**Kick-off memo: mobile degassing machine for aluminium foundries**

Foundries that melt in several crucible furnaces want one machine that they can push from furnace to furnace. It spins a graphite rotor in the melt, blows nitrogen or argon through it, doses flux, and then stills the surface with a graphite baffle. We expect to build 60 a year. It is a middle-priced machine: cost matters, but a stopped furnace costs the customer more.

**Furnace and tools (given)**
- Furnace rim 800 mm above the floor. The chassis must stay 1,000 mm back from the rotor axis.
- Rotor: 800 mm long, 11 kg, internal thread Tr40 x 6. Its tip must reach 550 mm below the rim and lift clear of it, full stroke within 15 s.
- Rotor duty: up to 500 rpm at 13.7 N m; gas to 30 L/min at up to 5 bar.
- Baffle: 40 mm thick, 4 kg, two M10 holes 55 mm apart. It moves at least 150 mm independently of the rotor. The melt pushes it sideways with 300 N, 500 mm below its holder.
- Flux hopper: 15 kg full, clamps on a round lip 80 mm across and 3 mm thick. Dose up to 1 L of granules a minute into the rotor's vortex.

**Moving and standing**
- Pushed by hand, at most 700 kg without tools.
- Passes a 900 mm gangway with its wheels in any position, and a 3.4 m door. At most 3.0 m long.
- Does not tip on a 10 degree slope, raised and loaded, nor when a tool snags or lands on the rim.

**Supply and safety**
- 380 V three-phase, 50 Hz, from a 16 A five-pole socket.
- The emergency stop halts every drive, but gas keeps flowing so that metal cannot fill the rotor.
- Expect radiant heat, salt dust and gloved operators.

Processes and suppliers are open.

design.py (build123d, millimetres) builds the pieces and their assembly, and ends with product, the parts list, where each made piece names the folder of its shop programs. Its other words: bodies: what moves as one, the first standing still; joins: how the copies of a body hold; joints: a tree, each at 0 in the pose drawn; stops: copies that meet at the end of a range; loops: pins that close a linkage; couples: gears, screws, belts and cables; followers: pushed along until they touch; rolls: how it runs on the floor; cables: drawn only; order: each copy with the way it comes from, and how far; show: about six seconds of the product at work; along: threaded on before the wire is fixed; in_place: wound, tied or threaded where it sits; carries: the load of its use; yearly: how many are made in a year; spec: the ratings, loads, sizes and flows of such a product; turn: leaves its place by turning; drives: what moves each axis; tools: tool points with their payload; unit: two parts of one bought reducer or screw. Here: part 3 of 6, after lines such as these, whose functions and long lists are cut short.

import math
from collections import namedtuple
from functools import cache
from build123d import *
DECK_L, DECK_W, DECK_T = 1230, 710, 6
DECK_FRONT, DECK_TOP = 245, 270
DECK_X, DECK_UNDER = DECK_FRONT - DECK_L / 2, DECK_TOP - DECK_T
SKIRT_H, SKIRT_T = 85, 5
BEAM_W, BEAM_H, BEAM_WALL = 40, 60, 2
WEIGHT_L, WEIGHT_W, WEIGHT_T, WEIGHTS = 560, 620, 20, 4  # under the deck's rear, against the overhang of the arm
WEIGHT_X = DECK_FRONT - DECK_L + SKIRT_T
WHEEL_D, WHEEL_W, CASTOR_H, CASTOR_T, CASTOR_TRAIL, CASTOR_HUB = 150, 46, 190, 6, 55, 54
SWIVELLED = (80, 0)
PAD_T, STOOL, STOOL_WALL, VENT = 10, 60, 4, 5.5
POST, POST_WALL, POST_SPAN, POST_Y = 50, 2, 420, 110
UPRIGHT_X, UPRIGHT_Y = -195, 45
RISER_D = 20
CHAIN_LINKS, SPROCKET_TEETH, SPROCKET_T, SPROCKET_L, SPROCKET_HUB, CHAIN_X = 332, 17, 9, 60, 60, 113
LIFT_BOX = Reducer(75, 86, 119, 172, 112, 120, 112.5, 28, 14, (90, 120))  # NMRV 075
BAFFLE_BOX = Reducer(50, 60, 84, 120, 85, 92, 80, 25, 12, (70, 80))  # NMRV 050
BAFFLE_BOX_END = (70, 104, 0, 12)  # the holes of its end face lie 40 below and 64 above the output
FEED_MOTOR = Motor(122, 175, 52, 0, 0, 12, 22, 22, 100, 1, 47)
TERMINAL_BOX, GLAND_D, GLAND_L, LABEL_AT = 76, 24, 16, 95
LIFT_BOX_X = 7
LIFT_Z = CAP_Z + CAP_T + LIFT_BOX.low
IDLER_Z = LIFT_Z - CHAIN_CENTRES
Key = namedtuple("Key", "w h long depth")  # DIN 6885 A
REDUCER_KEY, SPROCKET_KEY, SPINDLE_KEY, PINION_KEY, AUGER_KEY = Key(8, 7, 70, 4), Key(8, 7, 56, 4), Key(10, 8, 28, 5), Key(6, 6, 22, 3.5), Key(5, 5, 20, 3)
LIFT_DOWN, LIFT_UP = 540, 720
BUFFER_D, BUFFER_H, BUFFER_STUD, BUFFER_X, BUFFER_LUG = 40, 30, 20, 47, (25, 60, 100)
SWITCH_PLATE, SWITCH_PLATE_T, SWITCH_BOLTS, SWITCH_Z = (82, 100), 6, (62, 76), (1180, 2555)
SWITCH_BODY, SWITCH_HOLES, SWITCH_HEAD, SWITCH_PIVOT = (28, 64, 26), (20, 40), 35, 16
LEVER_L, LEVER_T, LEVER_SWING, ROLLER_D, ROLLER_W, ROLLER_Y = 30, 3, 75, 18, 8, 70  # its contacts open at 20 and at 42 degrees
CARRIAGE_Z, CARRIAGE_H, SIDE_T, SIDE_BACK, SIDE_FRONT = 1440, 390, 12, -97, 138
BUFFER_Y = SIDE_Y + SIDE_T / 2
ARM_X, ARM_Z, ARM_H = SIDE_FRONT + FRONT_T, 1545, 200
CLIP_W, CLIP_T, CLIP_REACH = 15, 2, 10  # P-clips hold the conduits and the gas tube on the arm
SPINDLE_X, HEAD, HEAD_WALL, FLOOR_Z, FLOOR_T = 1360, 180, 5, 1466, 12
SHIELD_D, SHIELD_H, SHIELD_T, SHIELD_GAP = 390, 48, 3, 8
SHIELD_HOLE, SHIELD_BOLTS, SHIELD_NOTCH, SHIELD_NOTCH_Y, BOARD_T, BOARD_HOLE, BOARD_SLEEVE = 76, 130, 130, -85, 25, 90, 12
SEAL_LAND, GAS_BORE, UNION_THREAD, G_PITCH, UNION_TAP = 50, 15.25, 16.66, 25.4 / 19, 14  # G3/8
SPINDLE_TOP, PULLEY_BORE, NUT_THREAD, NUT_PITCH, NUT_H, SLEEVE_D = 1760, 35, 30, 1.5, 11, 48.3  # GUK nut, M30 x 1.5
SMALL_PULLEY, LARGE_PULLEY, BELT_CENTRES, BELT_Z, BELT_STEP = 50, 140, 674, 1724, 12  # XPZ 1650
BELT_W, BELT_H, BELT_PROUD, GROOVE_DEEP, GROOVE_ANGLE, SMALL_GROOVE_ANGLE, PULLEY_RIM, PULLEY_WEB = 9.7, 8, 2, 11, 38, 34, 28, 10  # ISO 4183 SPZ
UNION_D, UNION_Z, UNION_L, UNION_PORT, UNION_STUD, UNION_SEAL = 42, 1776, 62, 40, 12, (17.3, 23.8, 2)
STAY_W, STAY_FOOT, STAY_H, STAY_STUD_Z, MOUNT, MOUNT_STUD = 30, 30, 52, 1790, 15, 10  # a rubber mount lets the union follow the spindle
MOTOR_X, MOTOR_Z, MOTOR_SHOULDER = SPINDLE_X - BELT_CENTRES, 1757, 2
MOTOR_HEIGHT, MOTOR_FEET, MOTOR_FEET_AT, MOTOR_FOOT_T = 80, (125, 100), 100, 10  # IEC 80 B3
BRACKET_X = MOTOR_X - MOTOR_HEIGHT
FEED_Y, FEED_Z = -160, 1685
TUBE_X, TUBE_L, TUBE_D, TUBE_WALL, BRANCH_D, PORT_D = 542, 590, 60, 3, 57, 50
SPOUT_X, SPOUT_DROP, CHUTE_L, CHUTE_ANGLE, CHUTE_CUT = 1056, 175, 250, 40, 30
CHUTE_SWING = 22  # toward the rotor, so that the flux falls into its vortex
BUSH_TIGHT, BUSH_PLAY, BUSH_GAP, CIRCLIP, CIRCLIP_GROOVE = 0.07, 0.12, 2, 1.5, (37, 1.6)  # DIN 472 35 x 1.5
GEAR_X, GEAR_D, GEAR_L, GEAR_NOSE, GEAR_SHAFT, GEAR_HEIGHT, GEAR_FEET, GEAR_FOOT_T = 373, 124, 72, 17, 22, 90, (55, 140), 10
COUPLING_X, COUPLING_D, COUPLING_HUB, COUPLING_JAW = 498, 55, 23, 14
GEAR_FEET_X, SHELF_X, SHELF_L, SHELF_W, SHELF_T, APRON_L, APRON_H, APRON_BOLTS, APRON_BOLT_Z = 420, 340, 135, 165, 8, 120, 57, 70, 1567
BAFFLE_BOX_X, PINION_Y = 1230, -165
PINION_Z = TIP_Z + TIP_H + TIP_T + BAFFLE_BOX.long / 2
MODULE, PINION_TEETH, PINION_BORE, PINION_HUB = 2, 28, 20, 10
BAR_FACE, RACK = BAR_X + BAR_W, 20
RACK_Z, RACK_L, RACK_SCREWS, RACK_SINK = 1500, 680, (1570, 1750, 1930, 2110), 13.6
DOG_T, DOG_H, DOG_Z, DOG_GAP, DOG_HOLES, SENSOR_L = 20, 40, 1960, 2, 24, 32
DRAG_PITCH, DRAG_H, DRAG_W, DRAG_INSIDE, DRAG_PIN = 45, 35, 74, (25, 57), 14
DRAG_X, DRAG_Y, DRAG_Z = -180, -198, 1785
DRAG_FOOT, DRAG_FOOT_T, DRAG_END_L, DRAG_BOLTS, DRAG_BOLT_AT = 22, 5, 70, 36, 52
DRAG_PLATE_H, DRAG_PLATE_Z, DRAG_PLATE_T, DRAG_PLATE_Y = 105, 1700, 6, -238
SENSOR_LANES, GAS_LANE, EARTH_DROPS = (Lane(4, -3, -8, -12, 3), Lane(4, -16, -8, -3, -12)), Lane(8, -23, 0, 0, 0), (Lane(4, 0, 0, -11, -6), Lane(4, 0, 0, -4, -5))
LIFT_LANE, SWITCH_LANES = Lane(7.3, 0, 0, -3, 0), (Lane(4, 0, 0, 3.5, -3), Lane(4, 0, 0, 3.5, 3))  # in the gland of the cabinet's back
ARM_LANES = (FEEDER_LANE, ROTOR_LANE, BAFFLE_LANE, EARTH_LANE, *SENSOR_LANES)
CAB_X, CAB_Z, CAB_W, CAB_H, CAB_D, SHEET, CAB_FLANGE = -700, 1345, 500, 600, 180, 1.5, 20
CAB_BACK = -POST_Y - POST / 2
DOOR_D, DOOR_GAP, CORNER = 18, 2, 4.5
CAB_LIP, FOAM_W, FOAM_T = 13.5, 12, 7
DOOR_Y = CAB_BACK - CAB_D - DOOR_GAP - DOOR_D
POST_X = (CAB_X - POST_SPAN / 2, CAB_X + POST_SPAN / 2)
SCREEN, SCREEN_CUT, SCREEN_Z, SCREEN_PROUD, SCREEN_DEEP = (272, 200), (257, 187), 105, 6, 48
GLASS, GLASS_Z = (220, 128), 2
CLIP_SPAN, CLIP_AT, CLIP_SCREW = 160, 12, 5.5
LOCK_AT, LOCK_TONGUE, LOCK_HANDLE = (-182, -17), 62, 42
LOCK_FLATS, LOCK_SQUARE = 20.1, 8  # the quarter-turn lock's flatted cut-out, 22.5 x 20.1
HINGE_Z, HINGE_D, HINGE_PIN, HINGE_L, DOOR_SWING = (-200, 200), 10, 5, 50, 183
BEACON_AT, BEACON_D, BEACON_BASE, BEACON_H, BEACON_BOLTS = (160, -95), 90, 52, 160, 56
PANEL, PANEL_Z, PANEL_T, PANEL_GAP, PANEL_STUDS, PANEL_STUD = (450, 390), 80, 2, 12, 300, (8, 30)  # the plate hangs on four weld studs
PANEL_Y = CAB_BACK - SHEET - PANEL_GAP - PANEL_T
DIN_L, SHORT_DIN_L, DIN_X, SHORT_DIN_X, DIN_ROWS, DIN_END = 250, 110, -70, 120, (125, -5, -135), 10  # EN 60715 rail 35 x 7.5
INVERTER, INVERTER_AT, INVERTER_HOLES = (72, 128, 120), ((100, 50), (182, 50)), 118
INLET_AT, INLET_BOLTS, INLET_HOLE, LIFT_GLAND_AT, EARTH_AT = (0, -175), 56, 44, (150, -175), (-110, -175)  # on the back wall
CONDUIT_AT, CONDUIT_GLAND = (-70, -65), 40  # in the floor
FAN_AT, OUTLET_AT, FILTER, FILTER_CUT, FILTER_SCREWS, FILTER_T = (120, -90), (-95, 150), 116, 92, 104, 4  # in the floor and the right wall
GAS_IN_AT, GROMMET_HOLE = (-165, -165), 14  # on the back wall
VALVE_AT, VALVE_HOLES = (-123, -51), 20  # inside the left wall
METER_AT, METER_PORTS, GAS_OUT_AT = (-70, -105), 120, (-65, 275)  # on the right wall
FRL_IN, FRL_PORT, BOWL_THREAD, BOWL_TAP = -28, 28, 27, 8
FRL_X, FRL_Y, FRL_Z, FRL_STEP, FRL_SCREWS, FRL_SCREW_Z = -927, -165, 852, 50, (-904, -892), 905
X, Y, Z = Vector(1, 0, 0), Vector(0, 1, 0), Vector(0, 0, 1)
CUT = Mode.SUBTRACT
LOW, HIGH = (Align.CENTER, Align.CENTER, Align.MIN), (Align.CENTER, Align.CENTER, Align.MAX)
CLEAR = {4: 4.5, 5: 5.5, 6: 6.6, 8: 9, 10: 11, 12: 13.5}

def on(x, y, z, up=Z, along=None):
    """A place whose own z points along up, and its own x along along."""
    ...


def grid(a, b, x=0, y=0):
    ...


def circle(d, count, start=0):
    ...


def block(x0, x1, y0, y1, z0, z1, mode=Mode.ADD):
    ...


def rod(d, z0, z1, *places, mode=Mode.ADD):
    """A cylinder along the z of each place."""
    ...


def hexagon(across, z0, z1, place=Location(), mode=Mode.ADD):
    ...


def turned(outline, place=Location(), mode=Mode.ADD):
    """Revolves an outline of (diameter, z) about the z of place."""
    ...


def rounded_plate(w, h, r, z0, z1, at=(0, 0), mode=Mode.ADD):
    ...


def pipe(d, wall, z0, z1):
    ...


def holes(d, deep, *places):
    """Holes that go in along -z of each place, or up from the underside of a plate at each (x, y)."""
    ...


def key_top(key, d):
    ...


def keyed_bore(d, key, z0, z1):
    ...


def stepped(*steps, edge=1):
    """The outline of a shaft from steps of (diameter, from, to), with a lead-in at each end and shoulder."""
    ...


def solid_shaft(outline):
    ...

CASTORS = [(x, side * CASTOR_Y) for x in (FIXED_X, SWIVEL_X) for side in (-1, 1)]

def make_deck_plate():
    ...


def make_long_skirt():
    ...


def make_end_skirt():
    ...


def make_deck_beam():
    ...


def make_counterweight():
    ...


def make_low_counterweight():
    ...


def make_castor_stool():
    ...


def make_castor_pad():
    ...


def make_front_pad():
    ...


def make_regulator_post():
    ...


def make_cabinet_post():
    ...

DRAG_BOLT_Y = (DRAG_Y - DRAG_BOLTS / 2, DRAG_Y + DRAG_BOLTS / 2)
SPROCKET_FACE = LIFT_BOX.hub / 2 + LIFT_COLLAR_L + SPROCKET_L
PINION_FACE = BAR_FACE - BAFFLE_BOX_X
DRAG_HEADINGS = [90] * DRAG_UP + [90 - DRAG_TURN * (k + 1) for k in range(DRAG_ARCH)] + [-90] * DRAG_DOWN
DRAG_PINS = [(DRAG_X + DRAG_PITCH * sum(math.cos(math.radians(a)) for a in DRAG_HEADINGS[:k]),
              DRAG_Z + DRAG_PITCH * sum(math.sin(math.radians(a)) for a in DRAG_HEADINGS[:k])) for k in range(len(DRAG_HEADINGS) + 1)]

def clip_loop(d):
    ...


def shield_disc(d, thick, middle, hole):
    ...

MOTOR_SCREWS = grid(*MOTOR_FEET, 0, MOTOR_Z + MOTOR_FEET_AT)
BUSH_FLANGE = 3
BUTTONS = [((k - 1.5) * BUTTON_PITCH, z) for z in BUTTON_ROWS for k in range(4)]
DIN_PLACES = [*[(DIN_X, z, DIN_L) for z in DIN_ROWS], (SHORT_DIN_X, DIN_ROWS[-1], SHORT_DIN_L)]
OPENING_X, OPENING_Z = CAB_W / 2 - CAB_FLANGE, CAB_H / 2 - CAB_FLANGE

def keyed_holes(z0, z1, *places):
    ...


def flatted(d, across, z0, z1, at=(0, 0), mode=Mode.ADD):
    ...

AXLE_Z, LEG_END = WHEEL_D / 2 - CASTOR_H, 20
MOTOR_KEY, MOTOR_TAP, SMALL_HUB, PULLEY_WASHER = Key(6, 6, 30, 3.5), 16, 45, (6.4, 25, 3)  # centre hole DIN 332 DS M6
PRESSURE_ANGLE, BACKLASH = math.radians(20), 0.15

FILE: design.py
def make_rack():
    """Its back lies on y = 0, its teeth point to -y."""
    step, slope = math.pi * MODULE, math.tan(PRESSURE_ANGLE)
    gaps = [PINION_Z - RACK_Z + k * step for k in range(-round((PINION_Z - RACK_Z) / step), round((RACK_Z + RACK_L - PINION_Z) / step) + 1)]
    mouth, floor = step / 4 + 2 * MODULE * slope, step / 4 - 1.25 * MODULE * slope
    with BuildPart() as rack:
        block(-RACK / 2, RACK / 2, -RACK, 0, 0, RACK_L)
        with BuildSketch(Plane.YZ):
            with Locations(*[(MODULE - RACK, z) for z in gaps]):
                Polygon((-2 * MODULE, -mouth), (1.25 * MODULE, -floor), (1.25 * MODULE, floor), (-2 * MODULE, mouth), align=None)
        extrude(amount=RACK, both=True, mode=CUT)
        holes(6, 12, *[on(0, 0, z - RACK_Z, Y) for z in RACK_SCREWS])
    return rack.part


# ================================================================ bought: bearings, seals, union, coupling
@cache
def make_inner_ring(bore, d, wide):
    with BuildPart() as ring:
        turned([(bore + 1, 0), (bore + 0.3 * (d - bore), 0), (bore + 0.3 * (d - bore), wide), (bore + 1, wide), (bore, wide - 0.5), (bore, 0.5)])
        pipe(bore + 0.78 * (d - bore), 0.3 * (d - bore), 0.2 * wide, 0.8 * wide)
    return ring.part


@cache
def make_outer_ring(bore, d, wide):
    race, seal = d - 0.28 * (d - bore), bore + 0.3 * (d - bore) + 0.1
    with BuildPart() as ring:  # with its seals
        turned([(race, 0), (d - 1, 0), (d, 0.5), (d, wide - 0.5), (d - 1, wide), (race, wide), (race, wide - 0.6), (seal, wide - 0.6), (seal, 0.6), (race, 0.6)])
        rod(bore + 0.78 * (d - bore) + 0.1, 0.2 * wide - 0.05, 0.8 * wide + 0.05, mode=CUT)  # raceway
    return ring.part


@cache
def make_lip_seal(shaft, seat, wide):
    d = seat + 0.2  # ISO 6194 press-fit allowance
    with BuildPart() as seal:
        turned([(shaft + 3, 0), (d, 0), (d, wide), (d - 3, wide), (d - 3, 2), (shaft + 5, 2), (shaft + 5, wide - 0.5), (shaft + 3, wide - 0.5), (shaft, 0.7 * wide), (shaft + 3, 2)])
    return seal.part


def make_lock_nut():  # its nylon ring lies in the upper third
    with BuildPart() as nut:
        turned([(NUT_THREAD, 0), (42, 0), (44, 1), (44, NUT_H - 3), (38, NUT_H - 3), (36, NUT_H), (NUT_THREAD, NUT_H)])
        with PolarLocations(22, 4):
            Box(5, 5, 2 * NUT_H, mode=CUT)
    return nut.part


def make_bush(bore, d, long):
    with BuildPart() as bush:
        turned([(bore, -BUSH_FLANGE), (d + 6, -BUSH_FLANGE), (d + 6, 0), (d + BUSH_TIGHT, 0), (d + BUSH_TIGHT, long - BUSH_FLANGE), (bore, long - BUSH_FLANGE)])
    return bush.part


UNION_STEM = UNION_Z - SPINDLE_TOP - UNION_SEAL[2]


def make_union_stem():  # tightened to 25 N m on its bonded seal, against 0.3 N m of drag
    with BuildPart() as stem:
        rod(UNION_THREAD, -UNION_STUD, UNION_STEM + 30)
        hexagon(22, 0, UNION_STEM - 1)
        rod(9, -UNION_STUD, UNION_STEM + 30, mode=CUT)
    return stem.part


def make_union_body():
    with BuildPart() as body:
        solid_shaft(stepped((UNION_D, 0, UNION_L), edge=2))
        rod(16, 0, UNION_D / 2 + 20, on(0, 0, UNION_PORT, -X))  # push-in fitting for 8 mm tube
        rod(8.2, 0, UNION_D / 2 + 20, on(0, 0, UNION_PORT, -X), mode=CUT)
        rod(UNION_THREAD + 0.1, 0, UNION_PORT + 8, mode=CUT)
        holes(4, MOUNT_STUD + 1, on(0, UNION_D / 2, STAY_STUD_Z - UNION_Z, Y))
    return body.part


def coupling_sectors(starts, angle):
    for start in starts:
        with BuildSketch(Plane.XZ.rotated((0, 0, start))) as sector:
            with Locations((COUPLING_D / 2, 0)):
                Rectangle(COUPLING_D / 2 - 13, COUPLING_JAW, align=(Align.MAX, Align.CENTER))
        revolve(sector.sketch, Axis.Z, angle)


GEAR_KEY, HUB_SCREW_AT = Key(6, 6, 20, 3.5), (COUPLING_JAW + COUPLING_HUB) / 2


def make_coupling_hub(bore, key, side):
    with BuildPart() as hub:
        rod(COUPLING_D, side * COUPLING_JAW / 2, side * (COUPLING_JAW / 2 + COUPLING_HUB))
        keyed_bore(bore, key, -COUPLING_D, COUPLING_D)
        holes(6, COUPLING_D / 2, on(0, COUPLING_D / 2, side * HUB_SCREW_AT, Y))
        coupling_sectors([30 + side * 30 + 120 * k for k in range(3)], 24)
    return hub.part


def make_spider():
    with BuildPart() as spider:
        pipe(26, 4, -COUPLING_JAW / 2, COUPLING_JAW / 2)
        coupling_sectors([24 + 60 * k for k in range(6)], 36)
    return spider.part


# ================================================================ bought: induction motors
# The drive end is z = 0
def motor_inside(m):
    """Bore of the frame, the end of the frame, and the ends of the stator's stack."""
    end = m.long - m.cowl
    return m.wide - 16, end, (end - m.stack) / 2, (end + m.stack) / 2


def octagon(wide, z0, z1, mode=Mode.ADD):
    with BuildSketch(Plane.XY.offset(z0)) as section:
        Rectangle(wide, wide)
        chamfer(section.vertices(), 0.2 * wide)
    extrude(section.sketch, amount=z1 - z0, mode=mode)


def gland_at(m):
    return on(m.gland * TERMINAL_BOX / 2, (m.wide / 2 + m.box_top) / 2 - 2, m.box_at + TERMINAL_BOX / 2, X * m.gland)


def make_motor_frame(m, feet=False):
    bore, end, _, _ = motor_inside(m)
    with BuildPart() as frame:
        rod(m.wide, 0, 24)
        octagon(m.wide, 24, end - 28)
        with Locations((0, 0, 24)):  # grooves between the cooling fins
            with PolarLocations(m.wide / 2, 4):
                with GridLocations(1, 10, 1, 7):
                    Box(10, 6, end - 52, align=LOW, mode=CUT)
        octagon(m.wide + 6, end - 28, end)
        if m.flange:
            turned([(0, 0), (m.flange, 0), (m.flange, 10), (m.wide + 6, 12), (m.wide, 20), (0, 20)])
            holes(10, 14, *circle(m.bolts, 4, 45))
            rod(18, 14, 24, *circle(m.bolts, 4, 45), mode=CUT)
        if feet:
            for side in (-1, 1):
                block(side * 30, side * (MOTOR_FEET[0] / 2 + 14), -MOTOR_HEIGHT, MOTOR_FOOT_T - MOTOR_HEIGHT, MOTOR_FEET_AT - 65, MOTOR_FEET_AT + 65)
                block(side * 30, side * 48, -MOTOR_HEIGHT, -45, MOTOR_FEET_AT - 65, MOTOR_FEET_AT + 65)
            holes(10, MOTOR_FOOT_T, *[on(x, -MOTOR_HEIGHT, z, -Y) for x, z in grid(*MOTOR_FEET, 0, MOTOR_FEET_AT)])
        lid = on(0, m.box_top, m.box_at + TERMINAL_BOX / 2, Y)
        with BuildSketch(Plane(lid).offset(-4)):
            RectangleRounded(TERMINAL_BOX - 3, TERMINAL_BOX - 3, 6)
        extrude(amount=m.wide / 2 - 4 - m.box_top)
        with BuildSketch(Plane(lid)):
            RectangleRounded(TERMINAL_BOX, TERMINAL_BOX, 7)
        extrude(amount=-4)
        rod(7, 0, 2, *[lid * Pos(x, y) for x, y in grid(TERMINAL_BOX - 14, TERMINAL_BOX - 14)])  # lid screws
        rod(GLAND_D, -3, GLAND_L, gland_at(m))
        block(-32, 32, m.wide / 2 + 2, m.box_top - 4, m.box_at + 6, m.box_at + TERMINAL_BOX - 6, CUT)
        block(-8, 8, m.wide / 2, m.box_top - 12, m.box_at + 14, m.box_at + TERMINAL_BOX - 14)  # terminal board
        rod(16.4, -8, GLAND_L, gland_at(m), mode=CUT)
        turned([(0, 0), (m.shaft + 3, 0), (m.shaft + 3, 3), (42, 3), (42, 15), (bore, 15), (bore, end - 15), (42, end - 15), (42, end - 3), (m.shaft + 3, end - 3), (m.shaft + 3, end), (0, end)], mode=CUT)
    return frame.part


def make_motor_stator(m):
    bore, _, z0, z1 = motor_inside(m)
    inner = 0.6 * bore
    with BuildPart() as stator:  # the stack of laminations and the two winding heads
        turned([(inner, z0), (inner + 4, z0), (inner + 6, z0 - 18), (bore - 14, z0 - 18), (bore - 10, z0), (bore, z0), (bore, z1), (bore - 10, z1), (bore - 14, z1 + 18), (inner + 6, z1 + 18), (inner + 4, z1), (inner, z1)])
        with Locations((0, 0, z0)):
            with PolarLocations(inner / 2, 24):
                Box(3, 2.5, z1 - z0, align=LOW, mode=CUT)  # slot openings
    return stator.part


def make_motor_rotor(m, keyed=False):
    bore, end, z0, z1 = motor_inside(m)
    cage, fan = 0.6 * bore - 0.6, m.long - 10
    with BuildPart() as rotor:
        solid_shaft([(m.shaft - 1, -m.stub), (m.shaft, 0.5 - m.stub), (m.shaft, 15), (m.shaft + 6, 15), (m.shaft + 6, z0 - 8), (cage - 3, z0 - 8), (cage, z0), (cage, z1), (cage - 3, z1 + 8),
                     (m.shaft + 6, z1 + 8), (m.shaft + 6, end - 15), (m.shaft, end - 15), (m.shaft, fan - 20), (0.7 * m.wide, fan - 20), (0.7 * m.wide, fan - 18), (m.shaft + 8, fan - 18), (m.shaft + 8, fan)])
        with Locations((0, 0, fan - 18)):
            with PolarLocations(0.22 * m.wide, 8):
                Box(0.25 * m.wide, 2, 16, align=LOW)  # fan blades
        if keyed:
            block(-MOTOR_KEY.w / 2, MOTOR_KEY.w / 2, 0, key_top(MOTOR_KEY, m.shaft), 5 - m.stub, 5 - m.stub + MOTOR_KEY.long)
            rod(m.shaft + 6, -MOTOR_SHOULDER, -0.5)
            holes(6, MOTOR_TAP, on(0, 0, -m.stub, -Z))
    return rotor.part


def make_motor_bearings(m):
    with BuildPart() as bearings:
        for z in (3, m.long - m.cowl - 15):
            turned([(m.shaft + 0.1, z), (42, z), (42, z + 11.9), (m.shaft + 0.1, z + 11.9)])
    return bearings.part


def make_motor_cowl(m):
    end, square, d = m.long - m.cowl, max(m.cowl - 45, 0), m.wide - 4
    with BuildPart() as cowl:
        solid_shaft([(d, end), (d, end + square + 4), (d - 14, m.long)])
        fillet(cowl.edges().sort_by(Axis.Z)[-1], 6)
        if square:
            octagon(m.wide + 4, end, end + square)
        seat = 0.566 * (m.wide + 4) if square else d / 2
        rod(7, seat - 1.4, seat + 2.5, *[on(0, 0, end + 3.6, Vector(x, y).normalized(), Z) for x, y in circle(d, 4, 45)])  # cowl screws
        turned([(0, end), (d - 3, end), (d - 3, end + square + 4), (d - 16, m.long - 5), (d - 24, m.long - 1.5), (0, m.long - 1.5)], mode=CUT)
        with Locations(*[(10 * i, 10 * j, m.long) for i in range(-4, 5) for j in range(-4, 5) if math.hypot(i, j) < d / 20 - 1.8]):
            Box(7, 7, 4, mode=CUT)  # grille
    return cowl.part


def make_motor_brake(m):  # spring-applied, on the rear end shield
    with BuildPart() as brake:
        turned([(m.shaft + 1, 0), (96, 0), (96, 5), (80, 5), (80, 11), (102, 11), (102, 34), (m.shaft + 1, 34)])
    return brake.part


def make_rating_plate():
    with BuildPart() as label:
        rounded_plate(48, 80, 3, 0, 0.8)
    return label.part


def make_band_label(m):  # bent round the frame, between terminal box and drive end
    with BuildPart() as label:
        with BuildSketch(Plane.XZ.rotated((0, 0, 62))) as section:
            with Locations((m.wide / 2, m.box_at / 2)):
                Rectangle(0.6, m.box_at - 6, align=(Align.MIN, Align.CENTER))
        revolve(section.sketch, Axis.Z, 56)
    return label.part


def make_flange_bolts(m):
    with BuildPart() as bolts:
        for x, y in circle(m.bolts, 4, 45):
            rod(9.8, -10, 14, (x, y))
            hexagon(14, 14, 20, Pos(x, y))
            hexagon(14, -17, -10, Pos(x, y))
    return bolts.part


# ================================================================ bought: worm reducers
# The output axis is x, the worm lies along z on the +y side
OUTPUT = on(0, 0, 0, X)


def worm_sizes(g):
    """Outside diameters of worm and wheel, diameter of the hollow hub and of the covers' seats."""
    worm = 0.5 * g.centres
    return worm, 2 * g.centres - worm - 0.6, g.bore + 16, 1.2 * g.centres


def make_reducer_housing(g, m, hole, face):
    worm, wheel, hub, seat = worm_sizes(g)
    half, rim, axis = g.wide / 2, 0.2 * g.wide, (0, g.centres)
    with BuildPart() as housing:
        for side in (-1, 1):  # a mounting frame on each side
            block(side * (half - rim), side * half, -g.low, g.high, -g.long / 2, g.long / 2)
            block(side * (half - rim + 3), side * half, g.lug - g.low, g.high - g.lug, g.lug - g.long / 2, g.long / 2 - g.lug, CUT)
        rod(2 * g.low - 16, 3 - half, half - 3, OUTPUT)
        block(rim - half, half - rim, 0, g.high - 8, 8 - g.long / 2, g.long / 2 - 8)
        for k in range(-2, 3):  # cooling fins
            block(k * 0.1 * g.wide - 1.5, k * 0.1 * g.wide + 1.5, 2 - g.low, 0.4 * g.centres, 2 - g.long / 2, g.long / 2 - 2)
        rod(worm + 26, -g.long / 2, g.long / 2, axis)
        turned([(0, g.long / 2), (worm + 34, g.long / 2), (m.bolts - 34, g.flange_at - 10), (m.flange, g.flange_at - 10), (m.flange, g.flange_at), (0, g.flange_at)], Pos(*axis))
        holes(10, 10, *[on(x, g.centres + y, g.flange_at) for x, y in circle(m.bolts, 4, 45)])
        rod(wheel + 6, rim + 6 - half, half - rim - 6, OUTPUT, mode=CUT)
        rod(seat, -half, half, OUTPUT, mode=CUT)
        rod(worm + 12, 5 - g.long / 2, g.flange_at, axis, mode=CUT)
        if face == "low":  # stands on its -y face; a key reaches the screws through the upper holes
            rod(hole, -g.low, g.high, *[on(x, 0, z, Y) for x, z in grid(*g.holes)], mode=CUT)
            rod(18, g.lug - g.low, g.high - g.lug, *[on(x, 0, z, Y) for x, z in grid(*g.holes)], mode=CUT)
        else:  # stands on its -z face, with a pocket that holds the nut over each hole
            holes(hole, g.lug, *[on(x, y, -g.long / 2, -Z) for x, y in grid(*BAFFLE_BOX_END)])
            for x, y in grid(*BAFFLE_BOX_END):
                block(x - 7, x + 7, y - 9, y + 9, g.lug - g.long / 2, g.lug + 7 - g.long / 2)
                block(x - 8, x + 8, y - 6.7, y + 6.7, g.lug - g.long / 2, g.lug + 14 - g.long / 2, CUT)
            with BuildSketch(Plane.XZ.offset(g.low)) as slots:  # the open slots of the unused foot
                with Locations(*grid(g.wide, g.holes[1])):
                    SlotCenterToCenter(g.wide - g.holes[0], hole)
            extrude(slots.sketch, amount=-g.lug, mode=CUT)
            rod(20, g.low - 10, g.low - 1, on(0, 0, 0, -Y))
            hexagon(13, g.low - 1, g.low + 3, on(0, 0, 0, -Y))  # oil plug
    return housing.part


@cache
def make_reducer_cover(g):
    _, _, hub, seat = worm_sizes(g)
    d = 1.42 * g.centres
    with BuildPart() as cover:
        with BuildSketch():
            Circle(d / 2)
            with PolarLocations(d / 2 + 0.07 * g.centres, 8):
                Circle(0.15 * g.centres, mode=CUT)
        extrude(amount=4)
        rod(seat, -16, 0)
        rod(hub + 22, 4, 6)
        rod(hub + 14, -16, 6, mode=CUT)
        rod(0.1 * g.centres, 4, 6, *circle(d - 0.16 * g.centres, 8, 22.5))  # screw heads
    return cover.part


def make_reducer_bearings(g):
    worm, _, hub, _ = worm_sizes(g)
    with BuildPart() as bearings:  # each with its lip seal
        for side in (-1, 1):
            rod(hub + 14, side * (g.wide / 2 - 19), side * (g.wide / 2 + 1), OUTPUT)
            rod(worm + 12, side * (g.long / 2 - 20), side * (g.long / 2 - 6), (0, g.centres))
        rod(hub + 0.1, -g.wide, g.wide, OUTPUT, mode=CUT)
        rod(worm - 3.9, -g.long, g.long, (0, g.centres), mode=CUT)
    return bearings.part


def make_worm_wheel(g):
    _, wheel, hub, _ = worm_sizes(g)
    rim = 0.14 * g.centres
    half = [(hub, -g.hub / 2), (hub, -rim - 4), (hub + 12, -rim / 2), (wheel - 30, -rim / 2), (wheel - 26, -rim), (wheel, -rim)]
    with BuildPart() as gear:
        solid_shaft(half + [(d, -z) for d, z in reversed(half)])
        keyed_bore(g.bore, REDUCER_KEY, -g.hub, g.hub)
    return gear.part


def make_worm(g, m):
    worm = worm_sizes(g)[0]
    with BuildPart() as screw:
        solid_shaft(stepped((worm - 4, 6 - g.long / 2, -0.4 * g.centres), (worm, -0.4 * g.centres, 0.4 * g.centres), (worm - 4, 0.4 * g.centres, g.flange_at - 3)))
        rod(m.shaft, g.flange_at - m.stub - 2, g.flange_at, mode=CUT)
    return screw.part


# ================================================================ bought: the feeder's gearhead, along z from the motor's face
def make_gear_case():
    with BuildPart() as case:
        solid_shaft([(GEAR_D + 8, 0), (GEAR_D + 8, 12), (GEAR_D, 14), (GEAR_D - 4, GEAR_L - 6), (GEAR_D - 16, GEAR_L), (60, GEAR_L), (54, GEAR_L + GEAR_NOSE)])
        middle = GEAR_FEET_X - GEAR_X
        block(-GEAR_FEET[1] / 2 - 10, GEAR_FEET[1] / 2 + 10, -GEAR_HEIGHT, GEAR_FOOT_T - GEAR_HEIGHT, middle - 45, middle + 45)
        block(-58, 58, -GEAR_HEIGHT, 0, 20, GEAR_L - 8)
        block(-40, 40, -GEAR_HEIGHT, -GEAR_D / 2 - 4, 0, GEAR_L + 30, CUT)
        rod(16, 0, GEAR_D / 2 + 10, on(0, 0, 26, Y))  # breather
        holes(CLEAR[8], GEAR_FOOT_T, *[on(x, -GEAR_HEIGHT, z, -Y) for z, x in grid(*GEAR_FEET, middle)])
        turned([(0, 0), (GEAR_D - 14, 0), (GEAR_D - 18, GEAR_L - 10), (GEAR_SHAFT + 3.1, GEAR_L - 10), (GEAR_SHAFT + 3.1, GEAR_L + GEAR_NOSE), (0, GEAR_L + GEAR_NOSE)], mode=CUT)
    return case.part


def make_gear_output():
    end = COUPLING_X - COUPLING_JAW / 2 - GEAR_X
    with BuildPart() as output:
        solid_shaft([(GEAR_SHAFT, 4), (GEAR_SHAFT, 38), (84, 38), (84, 54), (GEAR_SHAFT + 3, 54), (GEAR_SHAFT + 3, GEAR_L + GEAR_NOSE + 2), (GEAR_SHAFT, GEAR_L + GEAR_NOSE + 2), (GEAR_SHAFT, end)])
        rod(FEED_MOTOR.shaft + 0.4, 0, FEED_MOTOR.stub + 0.5, mode=CUT)
        block(-GEAR_KEY.w / 2, GEAR_KEY.w / 2, 0, key_top(GEAR_KEY, GEAR_SHAFT), end - GEAR_KEY.long - 1, end - 1)
    return output.part


# ================================================================ bought: drag chain; a link runs along x from its first pin, which lies along z
CHEEK = (DRAG_W - DRAG_INSIDE[1]) / 4


def drag_cheeks(outer, pin, to):
    z0, z1 = (DRAG_W / 2 - CHEEK + 0.15, DRAG_W / 2) if outer else (DRAG_INSIDE[1] / 2, DRAG_W / 2 - CHEEK - 0.15)
    for side in (-1, 1):
        rod(DRAG_H, side * z0, side * z1, (pin, 0))
        block(pin, to, -DRAG_H / 2, DRAG_H / 2, side * z0, side * z1)
    rod(DRAG_PIN + 0.3 * (not outer), -DRAG_W, DRAG_W, (pin, 0), mode=CUT)


def drag_frame(x0, x1):
    block(x0, x1, -DRAG_H / 2, DRAG_H / 2, -DRAG_W / 2, DRAG_W / 2)
    block(x0, x1, -DRAG_INSIDE[0] / 2, DRAG_INSIDE[0] / 2, -DRAG_INSIDE[1] / 2, DRAG_INSIDE[1] / 2, CUT)


@cache
def make_drag_link():
    clear = DRAG_H / 2 + 0.5
    with BuildPart() as link:
        drag_cheeks(True, 0, DRAG_PITCH - clear)
        drag_cheeks(False, DRAG_PITCH, clear)
        drag_frame(clear, DRAG_PITCH - clear)
    return link.part


@cache
def make_drag_pins():
    with BuildPart() as pins:
        for side in (-1, 1):
            rod(DRAG_PIN, side * DRAG_INSIDE[1] / 2, side * (DRAG_W / 2 + 0.8))
    return pins.part


def make_drag_end(moving):
    way, clear = 1 if moving else -1, DRAG_H / 2 + 0.5
    with BuildPart() as end:
        drag_cheeks(moving, 0, way * DRAG_END_L)
        drag_frame(way * clear, way * (clear + 9))
        block(way * (clear + 9), way * DRAG_END_L, DRAG_FOOT - DRAG_FOOT_T, DRAG_FOOT, -DRAG_W / 2, DRAG_W / 2)
        holes(CLEAR[6], DRAG_FOOT_T, *[on(way * DRAG_BOLT_AT, DRAG_FOOT, y - DRAG_Y, Y) for y in DRAG_BOLT_Y])
    return end.part


@cache
def make_cable_clamp():  # a slit rubber block in each end bracket grips the cables and the gas tube
    with BuildPart() as clamp:
        block(-4.5, 4.5, -DRAG_INSIDE[0] / 2, DRAG_INSIDE[0] / 2, -DRAG_INSIDE[1] / 2, DRAG_INSIDE[1] / 2)
        for lane in (*ARM_LANES, GAS_LANE):
            rod(lane.d, -4.5, 4.5, on(0, lane.up, lane.across, X), mode=CUT)
    return clamp.part


# ================================================================ bought: sensors and controls; each stands on z = 0
@cache
def make_limit_switch():
    """The lever's shaft fits the head from either side."""
    wide, long, deep = SWITCH_BODY
    pivot = on(0, SWITCH_HEAD, SWITCH_PIVOT, X)
    with BuildPart() as switch:
        rounded_plate(wide, long, 3, 0, deep)
        rounded_plate(20, 22, 2, 0, deep + 4, (0, SWITCH_HEAD))
        rod(14, -wide / 2 - 2, wide / 2 + 2, pivot)
        rod(14, long / 2, long / 2 + 12, on(0, 0, deep / 2, -Y))  # cable gland
        rod(6.2, long / 2 - 6, long / 2 + 12, on(0, 0, deep / 2, -Y), mode=CUT)
        rod(7.1, -wide, wide, pivot, mode=CUT)
        holes(CLEAR[4], deep, *grid(*SWITCH_HOLES))
    return switch.part


@cache
def make_switch_lever():
    """It turns about z and points along x; a spring in the head centres it."""
    out = ROLLER_Y - UPRIGHT_Y - ROLLER_W / 2
    with BuildPart() as lever:
        with BuildSketch(Plane.XY.offset(out - 1 - LEVER_T)):
            with Locations((LEVER_L / 2, 0)):
                SlotCenterToCenter(LEVER_L, 11)
        extrude(amount=LEVER_T)
        rod(7, -SWITCH_BODY[0] / 2, out)
        rod(6, out - 1, out, (LEVER_L, 0))
        rod(ROLLER_D, out, out + ROLLER_W, (LEVER_L, 0))
    return lever.part


@cache
def make_proximity_sensor():  # M12 x 1, its face on z = 0
    with BuildPart() as sensor:
        solid_shaft([(12, 0), (12, SENSOR_L - 8), (8, SENSOR_L)])
    return sensor.part


def make_screen_case():
    with BuildPart() as case:
        rounded_plate(*SCREEN, 5, 0, SCREEN_PROUD)
        chamfer(case.edges().group_by(Axis.Z)[-1], 1.5)
        rounded_plate(SCREEN_CUT[0] - 1, SCREEN_CUT[1] - 1, 3, -SCREEN_DEEP, 0)
        block(-118, 118, -80, 80, SCREEN_PROUD - 0.6, SCREEN_PROUD, CUT)
        rounded_plate(GLASS[0] + 2.4, GLASS[1] + 2.4, 1, SCREEN_PROUD - 4, SCREEN_PROUD, (0, GLASS_Z), CUT)
        block(-120, 120, -86, 86, 3 - SCREEN_DEEP, -3, CUT)
        with Locations(*[(x, y, -SHEET - CLIP_AT - 4) for x, y in grid(CLIP_SPAN, SCREEN_CUT[1] - 1)]):
            Box(12, 6, 4, mode=CUT)  # pockets for the clips
    return case.part


def make_screen_glass():
    with BuildPart() as glass:
        rounded_plate(*GLASS, 1, SCREEN_PROUD - 3, SCREEN_PROUD - 1, (0, GLASS_Z))
    return glass.part


def make_screen_bed():  # foam tape under the glass
    with BuildPart() as bed:
        rounded_plate(*GLASS, 1, SCREEN_PROUD - 4, SCREEN_PROUD - 3, (0, GLASS_Z))
        rounded_plate(GLASS[0] - 8, GLASS[1] - 8, 1, 0, SCREEN_PROUD, (0, GLASS_Z), CUT)
    return bed.part


@cache
def make_screen_clip():
    with BuildPart() as clip:
        block(-8, 8, 0, 10, -CLIP_AT - 8, -CLIP_AT)
        block(-6, 6, -3, 0, -CLIP_AT - 6, -CLIP_AT - 2)  # hooks into the case
        rod(4, -CLIP_AT - 8, 0, (0, CLIP_SCREW), mode=CUT)
    return clip.part


LEGEND_T = 1

@cache
def make_legend_plate():
    with BuildPart() as legend:
        rounded_plate(31, 50, 3, 0, LEGEND_T, (0, 9.5))
        block(-15.5, 15.5, 17, 31, 0, 3)
        block(-12, 12, 19, 29, 2, 3, CUT)
        keyed_holes(0, LEGEND_T, (0, 0))
    return legend.part


@cache
def make_legend_window():
    with BuildPart() as window:
        block(-12, 12, 19, 29, 2, 3)
    return window.part


@cache
def make_bezel(high):
    with BuildPart() as bezel:
        solid_shaft([(22, -18), (22, 0), (29.5, 0), (29.5, high - 1.5), (26.5, high)])
        block(-1.4, 1.4, 0, 12.5, 0.2 - LEGEND_T - SHEET, 0)  # key, in the door's notch
        rod(22.5, 1, high, mode=CUT)
    return bezel.part


@cache
def make_button_cap(d, high):
    """A flush cap, a lamp's lens or a mushroom head."""
    with BuildPart() as cap:
        rod(22.5, 1, high - 9 * (d > 23))
        if d > 23:
            rod(d, high - 9, high)
        fillet(cap.edges().group_by(Axis.Z)[-1], 1 + 4 * (d > 23))
    return cap.part


def make_selector_knob():
    with BuildPart() as knob:
        rod(22.5, 1, 11)
        with BuildSketch(Plane.XY.offset(11)):
            RectangleRounded(8, 26, 3, rotation=45)
        extrude(amount=13)
    return knob.part


@cache
def make_contact_block():  # with the ring nut that holds the operator
    with BuildPart() as contacts:
        rod(29, -12, 0)
        rounded_plate(30, 40, 2, -22, -12)
        for x in (-10, 10):
            block(x - 4.8, x + 4.8, -19, 19, -46, -22)
        rod(22, -17, 0, mode=CUT)
        rod(6.5, -46, -42, *grid(20, 28), mode=CUT)  # terminals
    return contacts.part


def make_lock_case():
    with BuildPart() as case:
        rounded_plate(28, 82, 8, 0, 7, (0, 14))
        chamfer(case.edges().group_by(Axis.Z)[-1], 1.5)
        flatted(22, LOCK_FLATS - 0.3, -DOOR_D - DOOR_GAP + 4, 0)
        rod(14.2, -DOOR_D - DOOR_GAP, 7, mode=CUT)
    return case.part


def make_lock_handle():  # it gives the hand a lever to draw the door onto its seal
    with BuildPart() as handle:
        with BuildSketch(Plane.XY.offset(7.2)):
            with Locations((0, LOCK_HANDLE / 2)):
                SlotCenterToCenter(LOCK_HANDLE, 22, rotation=90)
        extrude(amount=7)
        fillet(handle.edges().group_by(Axis.Z)[-1], 2)
        rod(17, 14, 15.5, (0, 0), (0, LOCK_HANDLE))
        block(-1, 1, -4, 4, 12.5, 15.5, CUT)  # keyway
        block(-LOCK_SQUARE / 2, LOCK_SQUARE / 2, -LOCK_SQUARE / 2, LOCK_SQUARE / 2, 7, 12, CUT)
    return handle.part


def make_lock_tongue():
    back = -DOOR_D - DOOR_GAP - SHEET - 0.1
    with BuildPart() as tongue:
        rod(14, back, 7.2)
        block(-LOCK_SQUARE / 2, LOCK_SQUARE / 2, -LOCK_SQUARE / 2, LOCK_SQUARE / 2, 0, 12)
        with BuildSketch(Plane.XY.offset(back - 3.2)) as cam:
            with Locations((13 - (LOCK_TONGUE + 13) / 2, 0)):
                SlotOverall(LOCK_TONGUE + 13, 26)
        extrude(cam.sketch, amount=-1.5)
        extrude(cam.sketch, amount=3.2, taper=60)  # this ramp draws the door onto its seal
    return tongue.part


@cache
def make_hinge_half(door):
    way = 1 if door else -1
    with BuildPart() as half:
        rod(HINGE_D, way * 0.1, way * HINGE_L / 2)
        block(-HINGE_D / 2, 3 - HINGE_D / 2, -way * 2, -way * 15, way * 0.1, way * HINGE_L / 2)  # welding leaf
        rod(HINGE_PIN + 0.1 * door, -HINGE_L, HINGE_L, mode=CUT)
    return half.part


@cache
def make_hinge_pin():
    with BuildPart() as pin:
        solid_shaft([(HINGE_PIN - 1, 2 - HINGE_L / 2), (HINGE_PIN, 3 - HINGE_L / 2), (HINGE_PIN, HINGE_L / 2 + 0.1), (HINGE_D, HINGE_L / 2 + 0.1), (HINGE_D - 3, HINGE_L / 2 + 3)])
    return pin.part


def make_door_seal():
    with BuildPart() as seal:
        for across, mode in ((SHEET + FOAM_W, Mode.ADD), (SHEET - FOAM_W, CUT)):
            rounded_plate(2 * OPENING_X + across, 2 * OPENING_Z + across, 2, -FOAM_T, 0, mode=mode)
    return seal.part


def make_beacon_base():
    with BuildPart() as base:
        rod(BEACON_D - 6, 0, BEACON_BASE)
        rod(BEACON_D - 12, 10, BEACON_BASE - 3, mode=CUT)
        rod(30, BEACON_BASE, BEACON_BASE + 70)  # lamp and reflector
        holes(4, 10, *circle(BEACON_BOLTS, 3, 90))
        holes(GROMMET_HOLE + 8, 10, (0, 0))
    return base.part


def make_beacon_dome():
    with BuildPart() as dome:
        solid_shaft([(BEACON_D + 2, BEACON_BASE), (BEACON_D + 2, BEACON_BASE + 10), (BEACON_D - 1, BEACON_BASE + 12), (BEACON_D - 6, BEACON_H)])
        fillet(dome.edges().sort_by(Axis.Z)[-1], 14)
        turned([(0, BEACON_BASE), (BEACON_D - 10, BEACON_BASE), (BEACON_D - 11, BEACON_H - 14), (BEACON_D - 30, BEACON_H - 3), (0, BEACON_H - 3)], mode=CUT)
    return dome.part


@cache
def make_din_rail(long):
    with BuildPart() as rail:
        block(-long / 2, long / 2, -13.5, 13.5, 0, 7.5)
        block(-long / 2, long / 2, -17.5, 17.5, 6.5, 7.5)
        block(-long / 2, long / 2, -12.5, 12.5, 1, 7.5, CUT)
        holes(CLEAR[4], 1, (DIN_END - long / 2, 0), (long / 2 - DIN_END, 0))
    return rail.part


@cache
def make_din_device(wide, high, deep, upper, lower):
    """Clips on the rail's lips; a row of named screw terminals above and below its nose."""
    poles = len(upper.split())
    with BuildPart() as device:
        block(-wide / 2, wide / 2, -high / 2, high / 2, 3, 0.7 * deep)
        block(-wide / 2, wide / 2, -high / 2 + 16, high / 2 - 16, 3, deep)
        block(-wide / 2, wide / 2, -16.9, 16.9, 0, 7.5, CUT)
        block(-wide / 2, wide / 2, -17.5, 17.5, 6.5, 7.5, CUT)
        with Locations((0, 0, 0.7 * deep)):
            with GridLocations(wide / poles, high - 16, poles, 2):
                Cylinder(min(3, 0.35 * wide / poles), 8, mode=CUT)
    return device.part


@cache
def make_inverter():
    wide, high, deep = INVERTER
    with BuildPart() as inverter:
        block(-wide / 2, wide / 2, -high / 2, high / 2, 0, 4)
        block(-wide / 2, wide / 2, 11 - high / 2, high / 2 - 11, 0, deep)
        with Locations((0, 0, 22)):
            with GridLocations(9, 1, 7, 1):
                Box(6, high, 32, mode=CUT)  # heat sink
        block(-24, 24, 10, 44, deep - 1, deep, CUT)  # display and keys
        holes(CLEAR[4], 4, (0, -INVERTER_HOLES / 2), (0, INVERTER_HOLES / 2))
    return inverter.part


def make_supply_inlet():  # IEC 60309, 16 A, five poles
    with BuildPart() as inlet:
        rounded_plate(INLET_BOLTS + 16, INLET_BOLTS + 16, 6, 0, 8)
        rod(62, 8, 50)
        rod(56, 12, 50, mode=CUT)
        rod(5, 12, 42, *circle(26.5, 5, 90))
        rod(INLET_HOLE - 2, -22, 0)
        holes(CLEAR[4], 8, *grid(INLET_BOLTS, INLET_BOLTS))
    return inlet.part


def make_cable_gland():
    with BuildPart() as gland:
        rod(25, -9, 0)
        hexagon(30, 0, 18)
        solid_shaft([(28, 18), (28, 23), (24, 30)])
        solid_shaft([(18, -31), (21, -26), (21, -9)])  # cord grip, whose insert has a hole for each cable
        rod(RISER_D + 0.2, 0, 30, mode=CUT)
        for lane in (LIFT_LANE, *SWITCH_LANES):
            rod(lane.d, -31, 0, (lane.x, lane.y), mode=CUT)
    return gland.part


def make_cable_clip(d):
    """DIN 3016, with its rubber lining. Its screw stands at the origin, and the cables pass along x."""
    with BuildPart() as clip:
        block(-CLIP_W / 2, CLIP_W / 2, -7, d / 2 + CLIP_REACH, 0, CLIP_T)
        rod(d + 2 * CLIP_T, -CLIP_W / 2, CLIP_W / 2, clip_loop(d))
        rod(d, -CLIP_W, CLIP_W, clip_loop(d), mode=CUT)
        holes(CLEAR[5], CLIP_T, (0, 0))
    return clip.part


def make_entry_gland():  # its insert has a hole for each cable
    with BuildPart() as gland:
        rod(CONDUIT_GLAND, -10, 0)
        hexagon(50, 0, 22)
        solid_shaft([(48, 22), (48, 28), (36, 36)])
        for lane in (*ARM_LANES, *EARTH_DROPS):
            rod(lane.d, -10, 36, (lane.x, lane.y), mode=CUT)
    return gland.part


def make_air_filter(fan):
    deep = 33 if fan else 8
    with BuildPart() as case:
        rounded_plate(FILTER, FILTER, 5, 0, FILTER_T)
        rounded_plate(FILTER_CUT - 1, FILTER_CUT - 1, 2, -deep, 2 * FILTER_T)
        rod(FILTER_CUT - 5, -deep, FILTER_T, mode=CUT)
        with Locations((0, 0, FILTER_T)):
            with GridLocations(1, 9, 1, 9):
                Box(FILTER_CUT - 14, 5, FILTER_T, align=LOW, mode=CUT)
        if fan:
            rod(37, -deep, -10)
            with Locations((0, 0, -deep)):
                with PolarLocations(FILTER_CUT / 4, 7):
                    Box(FILTER_CUT / 2 - 3, 3, 3, align=LOW)  # struts of the motor
        holes(CLEAR[4], FILTER_T, *grid(FILTER_SCREWS, FILTER_SCREWS))
    return case.part


@cache
def make_grommet(hole, bore, wall=SHEET):
    with BuildPart() as grommet:
        turned([(bore, -wall - 2), (hole - 1, -wall - 2), (hole + 1.6, -wall), (hole, -wall), (hole, 0), (hole + 5, 0), (hole + 5, 2), (bore, 2)])
    return grommet.part


def make_gas_valve():
    """On its wall at z = 0; gas comes in from -y and leaves to +y, by push-in fittings for 8 mm tube."""
    with BuildPart() as valve:
        block(-12, 12, -24, 24, 0, 30)
        rod(15, -42, 42, on(0, 0, 19, Y))
        rounded_plate(28, 26, 3, 30, 64, (0, 10))  # coil
        rod(22, 30, 58, (0, -15))  # pressure switch
        rod(8.2, -42, 42, on(0, 0, 19, Y), mode=CUT)
        holes(4, 8, (0, -VALVE_HOLES / 2), (0, VALVE_HOLES / 2))
    return valve.part


def make_flowmeter():
    ports = [(0, side * METER_PORTS / 2) for side in (-1, 1)]
    with BuildPart() as meter:
        rounded_plate(32, METER_PORTS + 36, 3, 0, 30)
        rod(16, -22, 0, *ports)
        rod(20, 30, 52, ports[0])  # needle valve
        rod(8.2, -22, 19, *ports, mode=CUT)
        rod(10, -METER_PORTS / 2, METER_PORTS / 2, on(0, 0, 15, Y), mode=CUT)  # the tapered glass
    return meter.part


def make_regulator():
    """Filter-regulator at the origin and a fine filter beside it, on one bracket; no oil may reach the melt."""
    wall, ports = CAB_BACK - FRL_Y, [on(x, 0, 0, Y) for x in (FRL_IN, FRL_STEP)]
    with BuildPart() as unit:
        for x in (0, FRL_STEP):
            rounded_plate(40, 40, 8, -20, 20, (x, 0))
        rod(22, 0, FRL_STEP, on(0, 0, 0, X))
        rod(15, FRL_IN - 7.5, 0, on(0, 0, 0, X))
        rod(15, 0, FRL_PORT, *ports)  # push-in fittings, facing back
        rod(30, 20, 72)  # setting knob
        rod(14, 20, 54, (FRL_STEP, 0))  # service indicator
        rod(40, 20, 42, on(4, 0, -2, -Y))  # gauge
        rod(34, 40, 42, on(4, 0, -2, -Y), mode=CUT)
        block(0, 40, wall - 2, wall, 10, FRL_SCREW_Z - FRL_Z + 9)
        block(0, 40, 0, wall, 10, 13)
        rod(8.2, FRL_IN - 4.1, FRL_STEP + 4.1, on(0, 0, 0, X), mode=CUT)
        rod(8.2, 0, FRL_PORT, *ports, mode=CUT)
        holes(BOWL_THREAD, BOWL_TAP, *[on(x, 0, -20, -Z) for x in (0, FRL_STEP)])
        holes(CLEAR[4], 2, *[on(x - FRL_X, wall, FRL_SCREW_Z - FRL_Z, Y) for x in FRL_SCREWS])
    return unit.part


def make_bowl(d, deep, drain):
    with BuildPart() as bowl:
        turned([(BOWL_THREAD, BOWL_TAP), (BOWL_THREAD, 0), (d, 0), (d, 10 - deep), (d - 10, -deep), (8, -deep), (8, -deep - drain), (0, -deep - drain),
                (0, 3 - deep), (d - 12, 3 - deep), (BOWL_THREAD - 4, 11 - deep), (BOWL_THREAD - 4, BOWL_TAP)])
    return bowl.part


def make_fibre_board():
    with BuildPart() as board:
        shield_disc(SHIELD_D - 2 * SHIELD_T - 2, BOARD_T, BOARD_HOLE, BOARD_SLEEVE + 0.2)
    return board.part


# ================================================================ where the units stand
LIFT_UNIT = on(LIFT_BOX_X, 0, LIFT_Z, -Y)
LIFT_AXIS = LIFT_UNIT * OUTPUT
LIFT_MOTOR_AT = LIFT_UNIT * Pos(0, LIFT_BOX.centres, LIFT_BOX.flange_at)
IDLER_AT = on(CHAIN_X, 0, IDLER_Z, X, -Z)
BAFFLE_UNIT = Pos(BAFFLE_BOX_X, PINION_Y, PINION_Z)
PINION_AXIS = on(BAFFLE_BOX_X, PINION_Y, PINION_Z, X, -Z)
BAFFLE_MOTOR_AT = BAFFLE_UNIT * Pos(0, BAFFLE_BOX.centres, BAFFLE_BOX.flange_at) * Rot(0, 0, 180)
ROTOR_MOTOR_AT = on(MOTOR_X, 0, MOTOR_Z, Z, -Y)
FEED_MOTOR_AT = on(GEAR_X, FEED_Y, FEED_Z, -X, -Z)
SPOUT_AT = on(SPOUT_X, FEED_Y, FEED_Z, -Z)
CHUTE_AT = SPOUT_AT * Pos(0, 0, SPOUT_DROP) * Rot(0, 0, -CHUTE_SWING) * Rot(0, CHUTE_ANGLE, 0)
DOOR = on(CAB_X, DOOR_Y, CAB_Z, -Y)
PANEL_FACE = on(CAB_X, PANEL_Y, CAB_Z + PANEL_Z, -Y)
CAB_TOP, CAB_BOTTOM, CAB_LEFT, CAB_RIGHT = CAB_Z + CAB_H / 2, CAB_Z - CAB_H / 2, CAB_X - CAB_W / 2, CAB_X + CAB_W / 2
HINGE_X, HINGE_Y = CAB_RIGHT + HINGE_D / 2, CAB_BACK - CAB_D - DOOR_GAP / 2
BEACON = Pos(CAB_X + BEACON_AT[0], CAB_BACK + BEACON_AT[1], CAB_TOP)
SIDES, RAIL_SIDES = (-1, 1), (Rot(0, 0, 180), Rot(0, 0, 0))
SWIVELS = [Pos(x, y, CASTOR_H) * Rot(0, 0, angle) for (x, y), angle in zip(CASTORS[2:], SWIVELLED)]
WHEELS = [on(x, y, WHEEL_D / 2, Y) for x, y in CASTORS[:2]] + [fork * on(-CASTOR_TRAIL, 0, AXLE_Z, Y) for fork in SWIVELS]
CLAMPS = [on(UPRIGHT_X - POST / 2 - SWITCH_PLATE_T, UPRIGHT_Y, z, X) for z in SWITCH_Z]
SWITCHES = [on(UPRIGHT_X + POST / 2, UPRIGHT_Y, z, X, Y * way) for z, way in zip(SWITCH_Z, (1, -1))]
LEVERS = [Location(Plane((place * Pos(0, SWITCH_HEAD, SWITCH_PLATE_T + SWITCH_PIVOT)).position, x_dir=X, z_dir=Y)) for place in SWITCHES]
BUFFERS = [on(BUFFER_X, BUFFER_Y, CARRIAGE_Z - LIFT_DOWN - BUFFER_H), on(BUFFER_X, BUFFER_Y, CARRIAGE_Z + CARRIAGE_H + LIFT_UP + BUFFER_H, -Z, -X)]
DRAG_PLACES = [on(x, DRAG_Y, z, -Y) * Rot(0, 0, heading) for (x, z), heading in zip(DRAG_PINS, DRAG_HEADINGS + [-90])]
SHAFT_ENDS = [axis * end for axis, box, face in ((LIFT_AXIS, LIFT_BOX, SPROCKET_FACE), (PINION_AXIS, BAFFLE_BOX, PINION_FACE)) for end in (on(0, 0, -box.hub / 2, -Z), on(0, 0, face))]
OPERATORS = [DOOR * Pos(x, z, LEGEND_T) for x, z in BUTTONS]
PUSH_BUTTONS = OPERATORS[2:4] + OPERATORS[6:]
SCREEN_CLIPS = [DOOR * Pos(0, SCREEN_Z) * Rot(0, 0, turn) * Pos(side * CLIP_SPAN / 2, (SCREEN_CUT[1] - 1) / 2, -SHEET) for turn in (0, 180) for side in SIDES]
DIN_RAILS = [PANEL_FACE * Pos(x, z) for x, z, _ in DIN_PLACES]
Device = namedtuple("Device", "row x wide high deep upper lower")  # on the four rails, with the names of its terminals
MAIN_BREAKER = Device(0, -92, 54, 82, 70, "L1 L2 L3", "T1 T2 T3")
CONTROL_BREAKER = Device(0, -54, 18, 82, 70, "L", "T")
MAIN_CONTACTOR = Device(0, -20, 45, 77, 86, "L1 L2 L3 21 A1", "T1 T2 T3 22 A2")
SUPPLY_24V = Device(0, 45, 70, 90, 55, "L N PE ok", "+1 +2 -1 -2")
RECTIFIER = Device(0, 98, 22, 75, 60, "AC1 AC2", "DC+ DC-")
PLC = Device(1, -48, 150, 90, 75, "24V 0V baffle_trip lift_trip load ready sensor1 sensor2 pressure start stop off mode screen",
             "common baffle_up baffle_down lift_up lift_down valve beacon red green outputs spare1 spare2 bus1 bus2")
STRIP_POLES = "N valve sensor1 sensor2 lower upper final beacon 24V 0V PE1 PE2 PE3"
TERMINALS = Device(1, 76, 90, 60, 48, STRIP_POLES, STRIP_POLES)
BAFFLE_CONTACTORS, LIFT_CONTACTORS = [Device(2, x, 74, 77, 80, "up L1 L2 L3 13 down", "A2 T1 T2 T3 14 spare") for x in (-78, 84)]
BAFFLE_OVERLOAD, LIFT_OVERLOAD = [Device(2, x, 40, 80, 75, "13 L 23", "14 T 24") for x in (-19, 24)]
LOAD_MONITOR = Device(3, -25, 45, 90, 80, "L 11 21", "T 14 24")
PHASE_RELAY = Device(3, 10, 22.5, 80, 70, "L 11", "12 14")
SAFETY_RELAY = Device(3, 34, 22.5, 90, 80, "A1 stop reset 33", "14 24 34 loop")


def over(washer):
    return Pos(0, 0, washer[2])


def on_spindle(z):
    return Pos(SPINDLE_X, 0, z)


def on_feeder(x, way=X):
    return on(x, FEED_Y, FEED_Z, way)


def on_back_wall(x, z, way=Y):
    """On the outside of the cabinet's back; on its inside with way -Y."""
    return on(CAB_X + x, CAB_BACK - SHEET * (way.Y < 0), CAB_Z + z, way)


def on_side_wall(side, y, z, inside=False):
    return on(CAB_X + side * (CAB_W / 2 - SHEET * inside), CAB_BACK + y, CAB_Z + z, X * (-side if inside else side))


def on_rail(device):
    return DIN_RAILS[device.row] * Pos(device.x, 0)


def in_keyway(key, d, z):
    return Pos(0, d / 2 - key.depth, z)


UNION_MOUNT = on(SPINDLE_X, UNION_D / 2, STAY_STUD_Z, Y)
TUBE_ENDS = [on_feeder(TUBE_X), on_feeder(TUBE_X + TUBE_L, -X)]
PULLEY_END = on(MOTOR_X, 0, BELT_Z - PULLEY_RIM / 2, -Z)
MOTOR_NUTS = [on(BRACKET_X + MOTOR_FOOT_T, y, z, X) for y, z in MOTOR_SCREWS]
ENTRY = Pos(CAB_X + CONDUIT_AT[0], CAB_BACK + CONDUIT_AT[1], CAB_BOTTOM + SHEET)
FILTERS = [on(CAB_X + FAN_AT[0], CAB_BACK + FAN_AT[1], CAB_BOTTOM, -Z), on_side_wall(1, *OUTLET_AT)]
# cabinet, door, cart, column and carriage each have an earth stud
EARTHS = [on_back_wall(*EARTH_AT, -Y), DOOR * on(150, -245, -SHEET, -Z), on(POST_X[0] + POST / 2, -POST_Y, CAB_BOTTOM - 20, X, -Y),
          on(DRAG_X - DRAG_FOOT, -110, DRAG_PLATE_Z + DRAG_PLATE_H / 2, X, -Z), on(ARM_X, -85, CARRIAGE_Z + 50, X, -Y)]


if __name__ == "__main__":
    assembly = Compound(children=[
        Pos(DECK_X, 0, DECK_UNDER) * make_deck_plate(),  # Deck plate-1
        *[on(DECK_FRONT - DECK_L, side * (DECK_W - SKIRT_T) / 2, DECK_UNDER - SKIRT_H / 2, X) * make_long_skirt() for side in SIDES],  # Long skirt
        *[on(DECK_X + side * (DECK_L - SKIRT_T) / 2, SKIRT_T - DECK_W / 2, DECK_UNDER - SKIRT_H / 2, Y) * make_end_skirt() for side in SIDES],  # End skirt
        *[Pos(WEIGHT_X, 0, DECK_UNDER - (k + 1) * WEIGHT_T) * make_counterweight() for k in range(WEIGHTS)],  # Counterweight
        Pos(WEIGHT_X, 0, DECK_UNDER - (WEIGHTS + 1) * WEIGHT_T) * make_low_counterweight(),  # Low counterweight-1
        *[on(WEIGHT_X + WEIGHT_L, side * POST_Y, DECK_UNDER - BEAM_H / 2, X) * make_deck_beam() for side in SIDES],  # Deck beam
        *[Pos(x, y, CASTOR_H + PAD_T) * make_castor_stool() for x, y in CASTORS],  # Castor stool
        *[Pos(x, y, CASTOR_H) * make_front_pad() for x, y in CASTORS[:2]],  # Front pad
        *[Pos(x, y, CASTOR_H) * make_castor_pad() for x, y in CASTORS[2:]],  # Castor pad
        Pos(POST_X[0], -POST_Y, DECK_TOP) * make_regulator_post(),  # Regulator post-1
        Pos(POST_X[1], -POST_Y, DECK_TOP) * make_cabinet_post(),  # Cabinet post-1
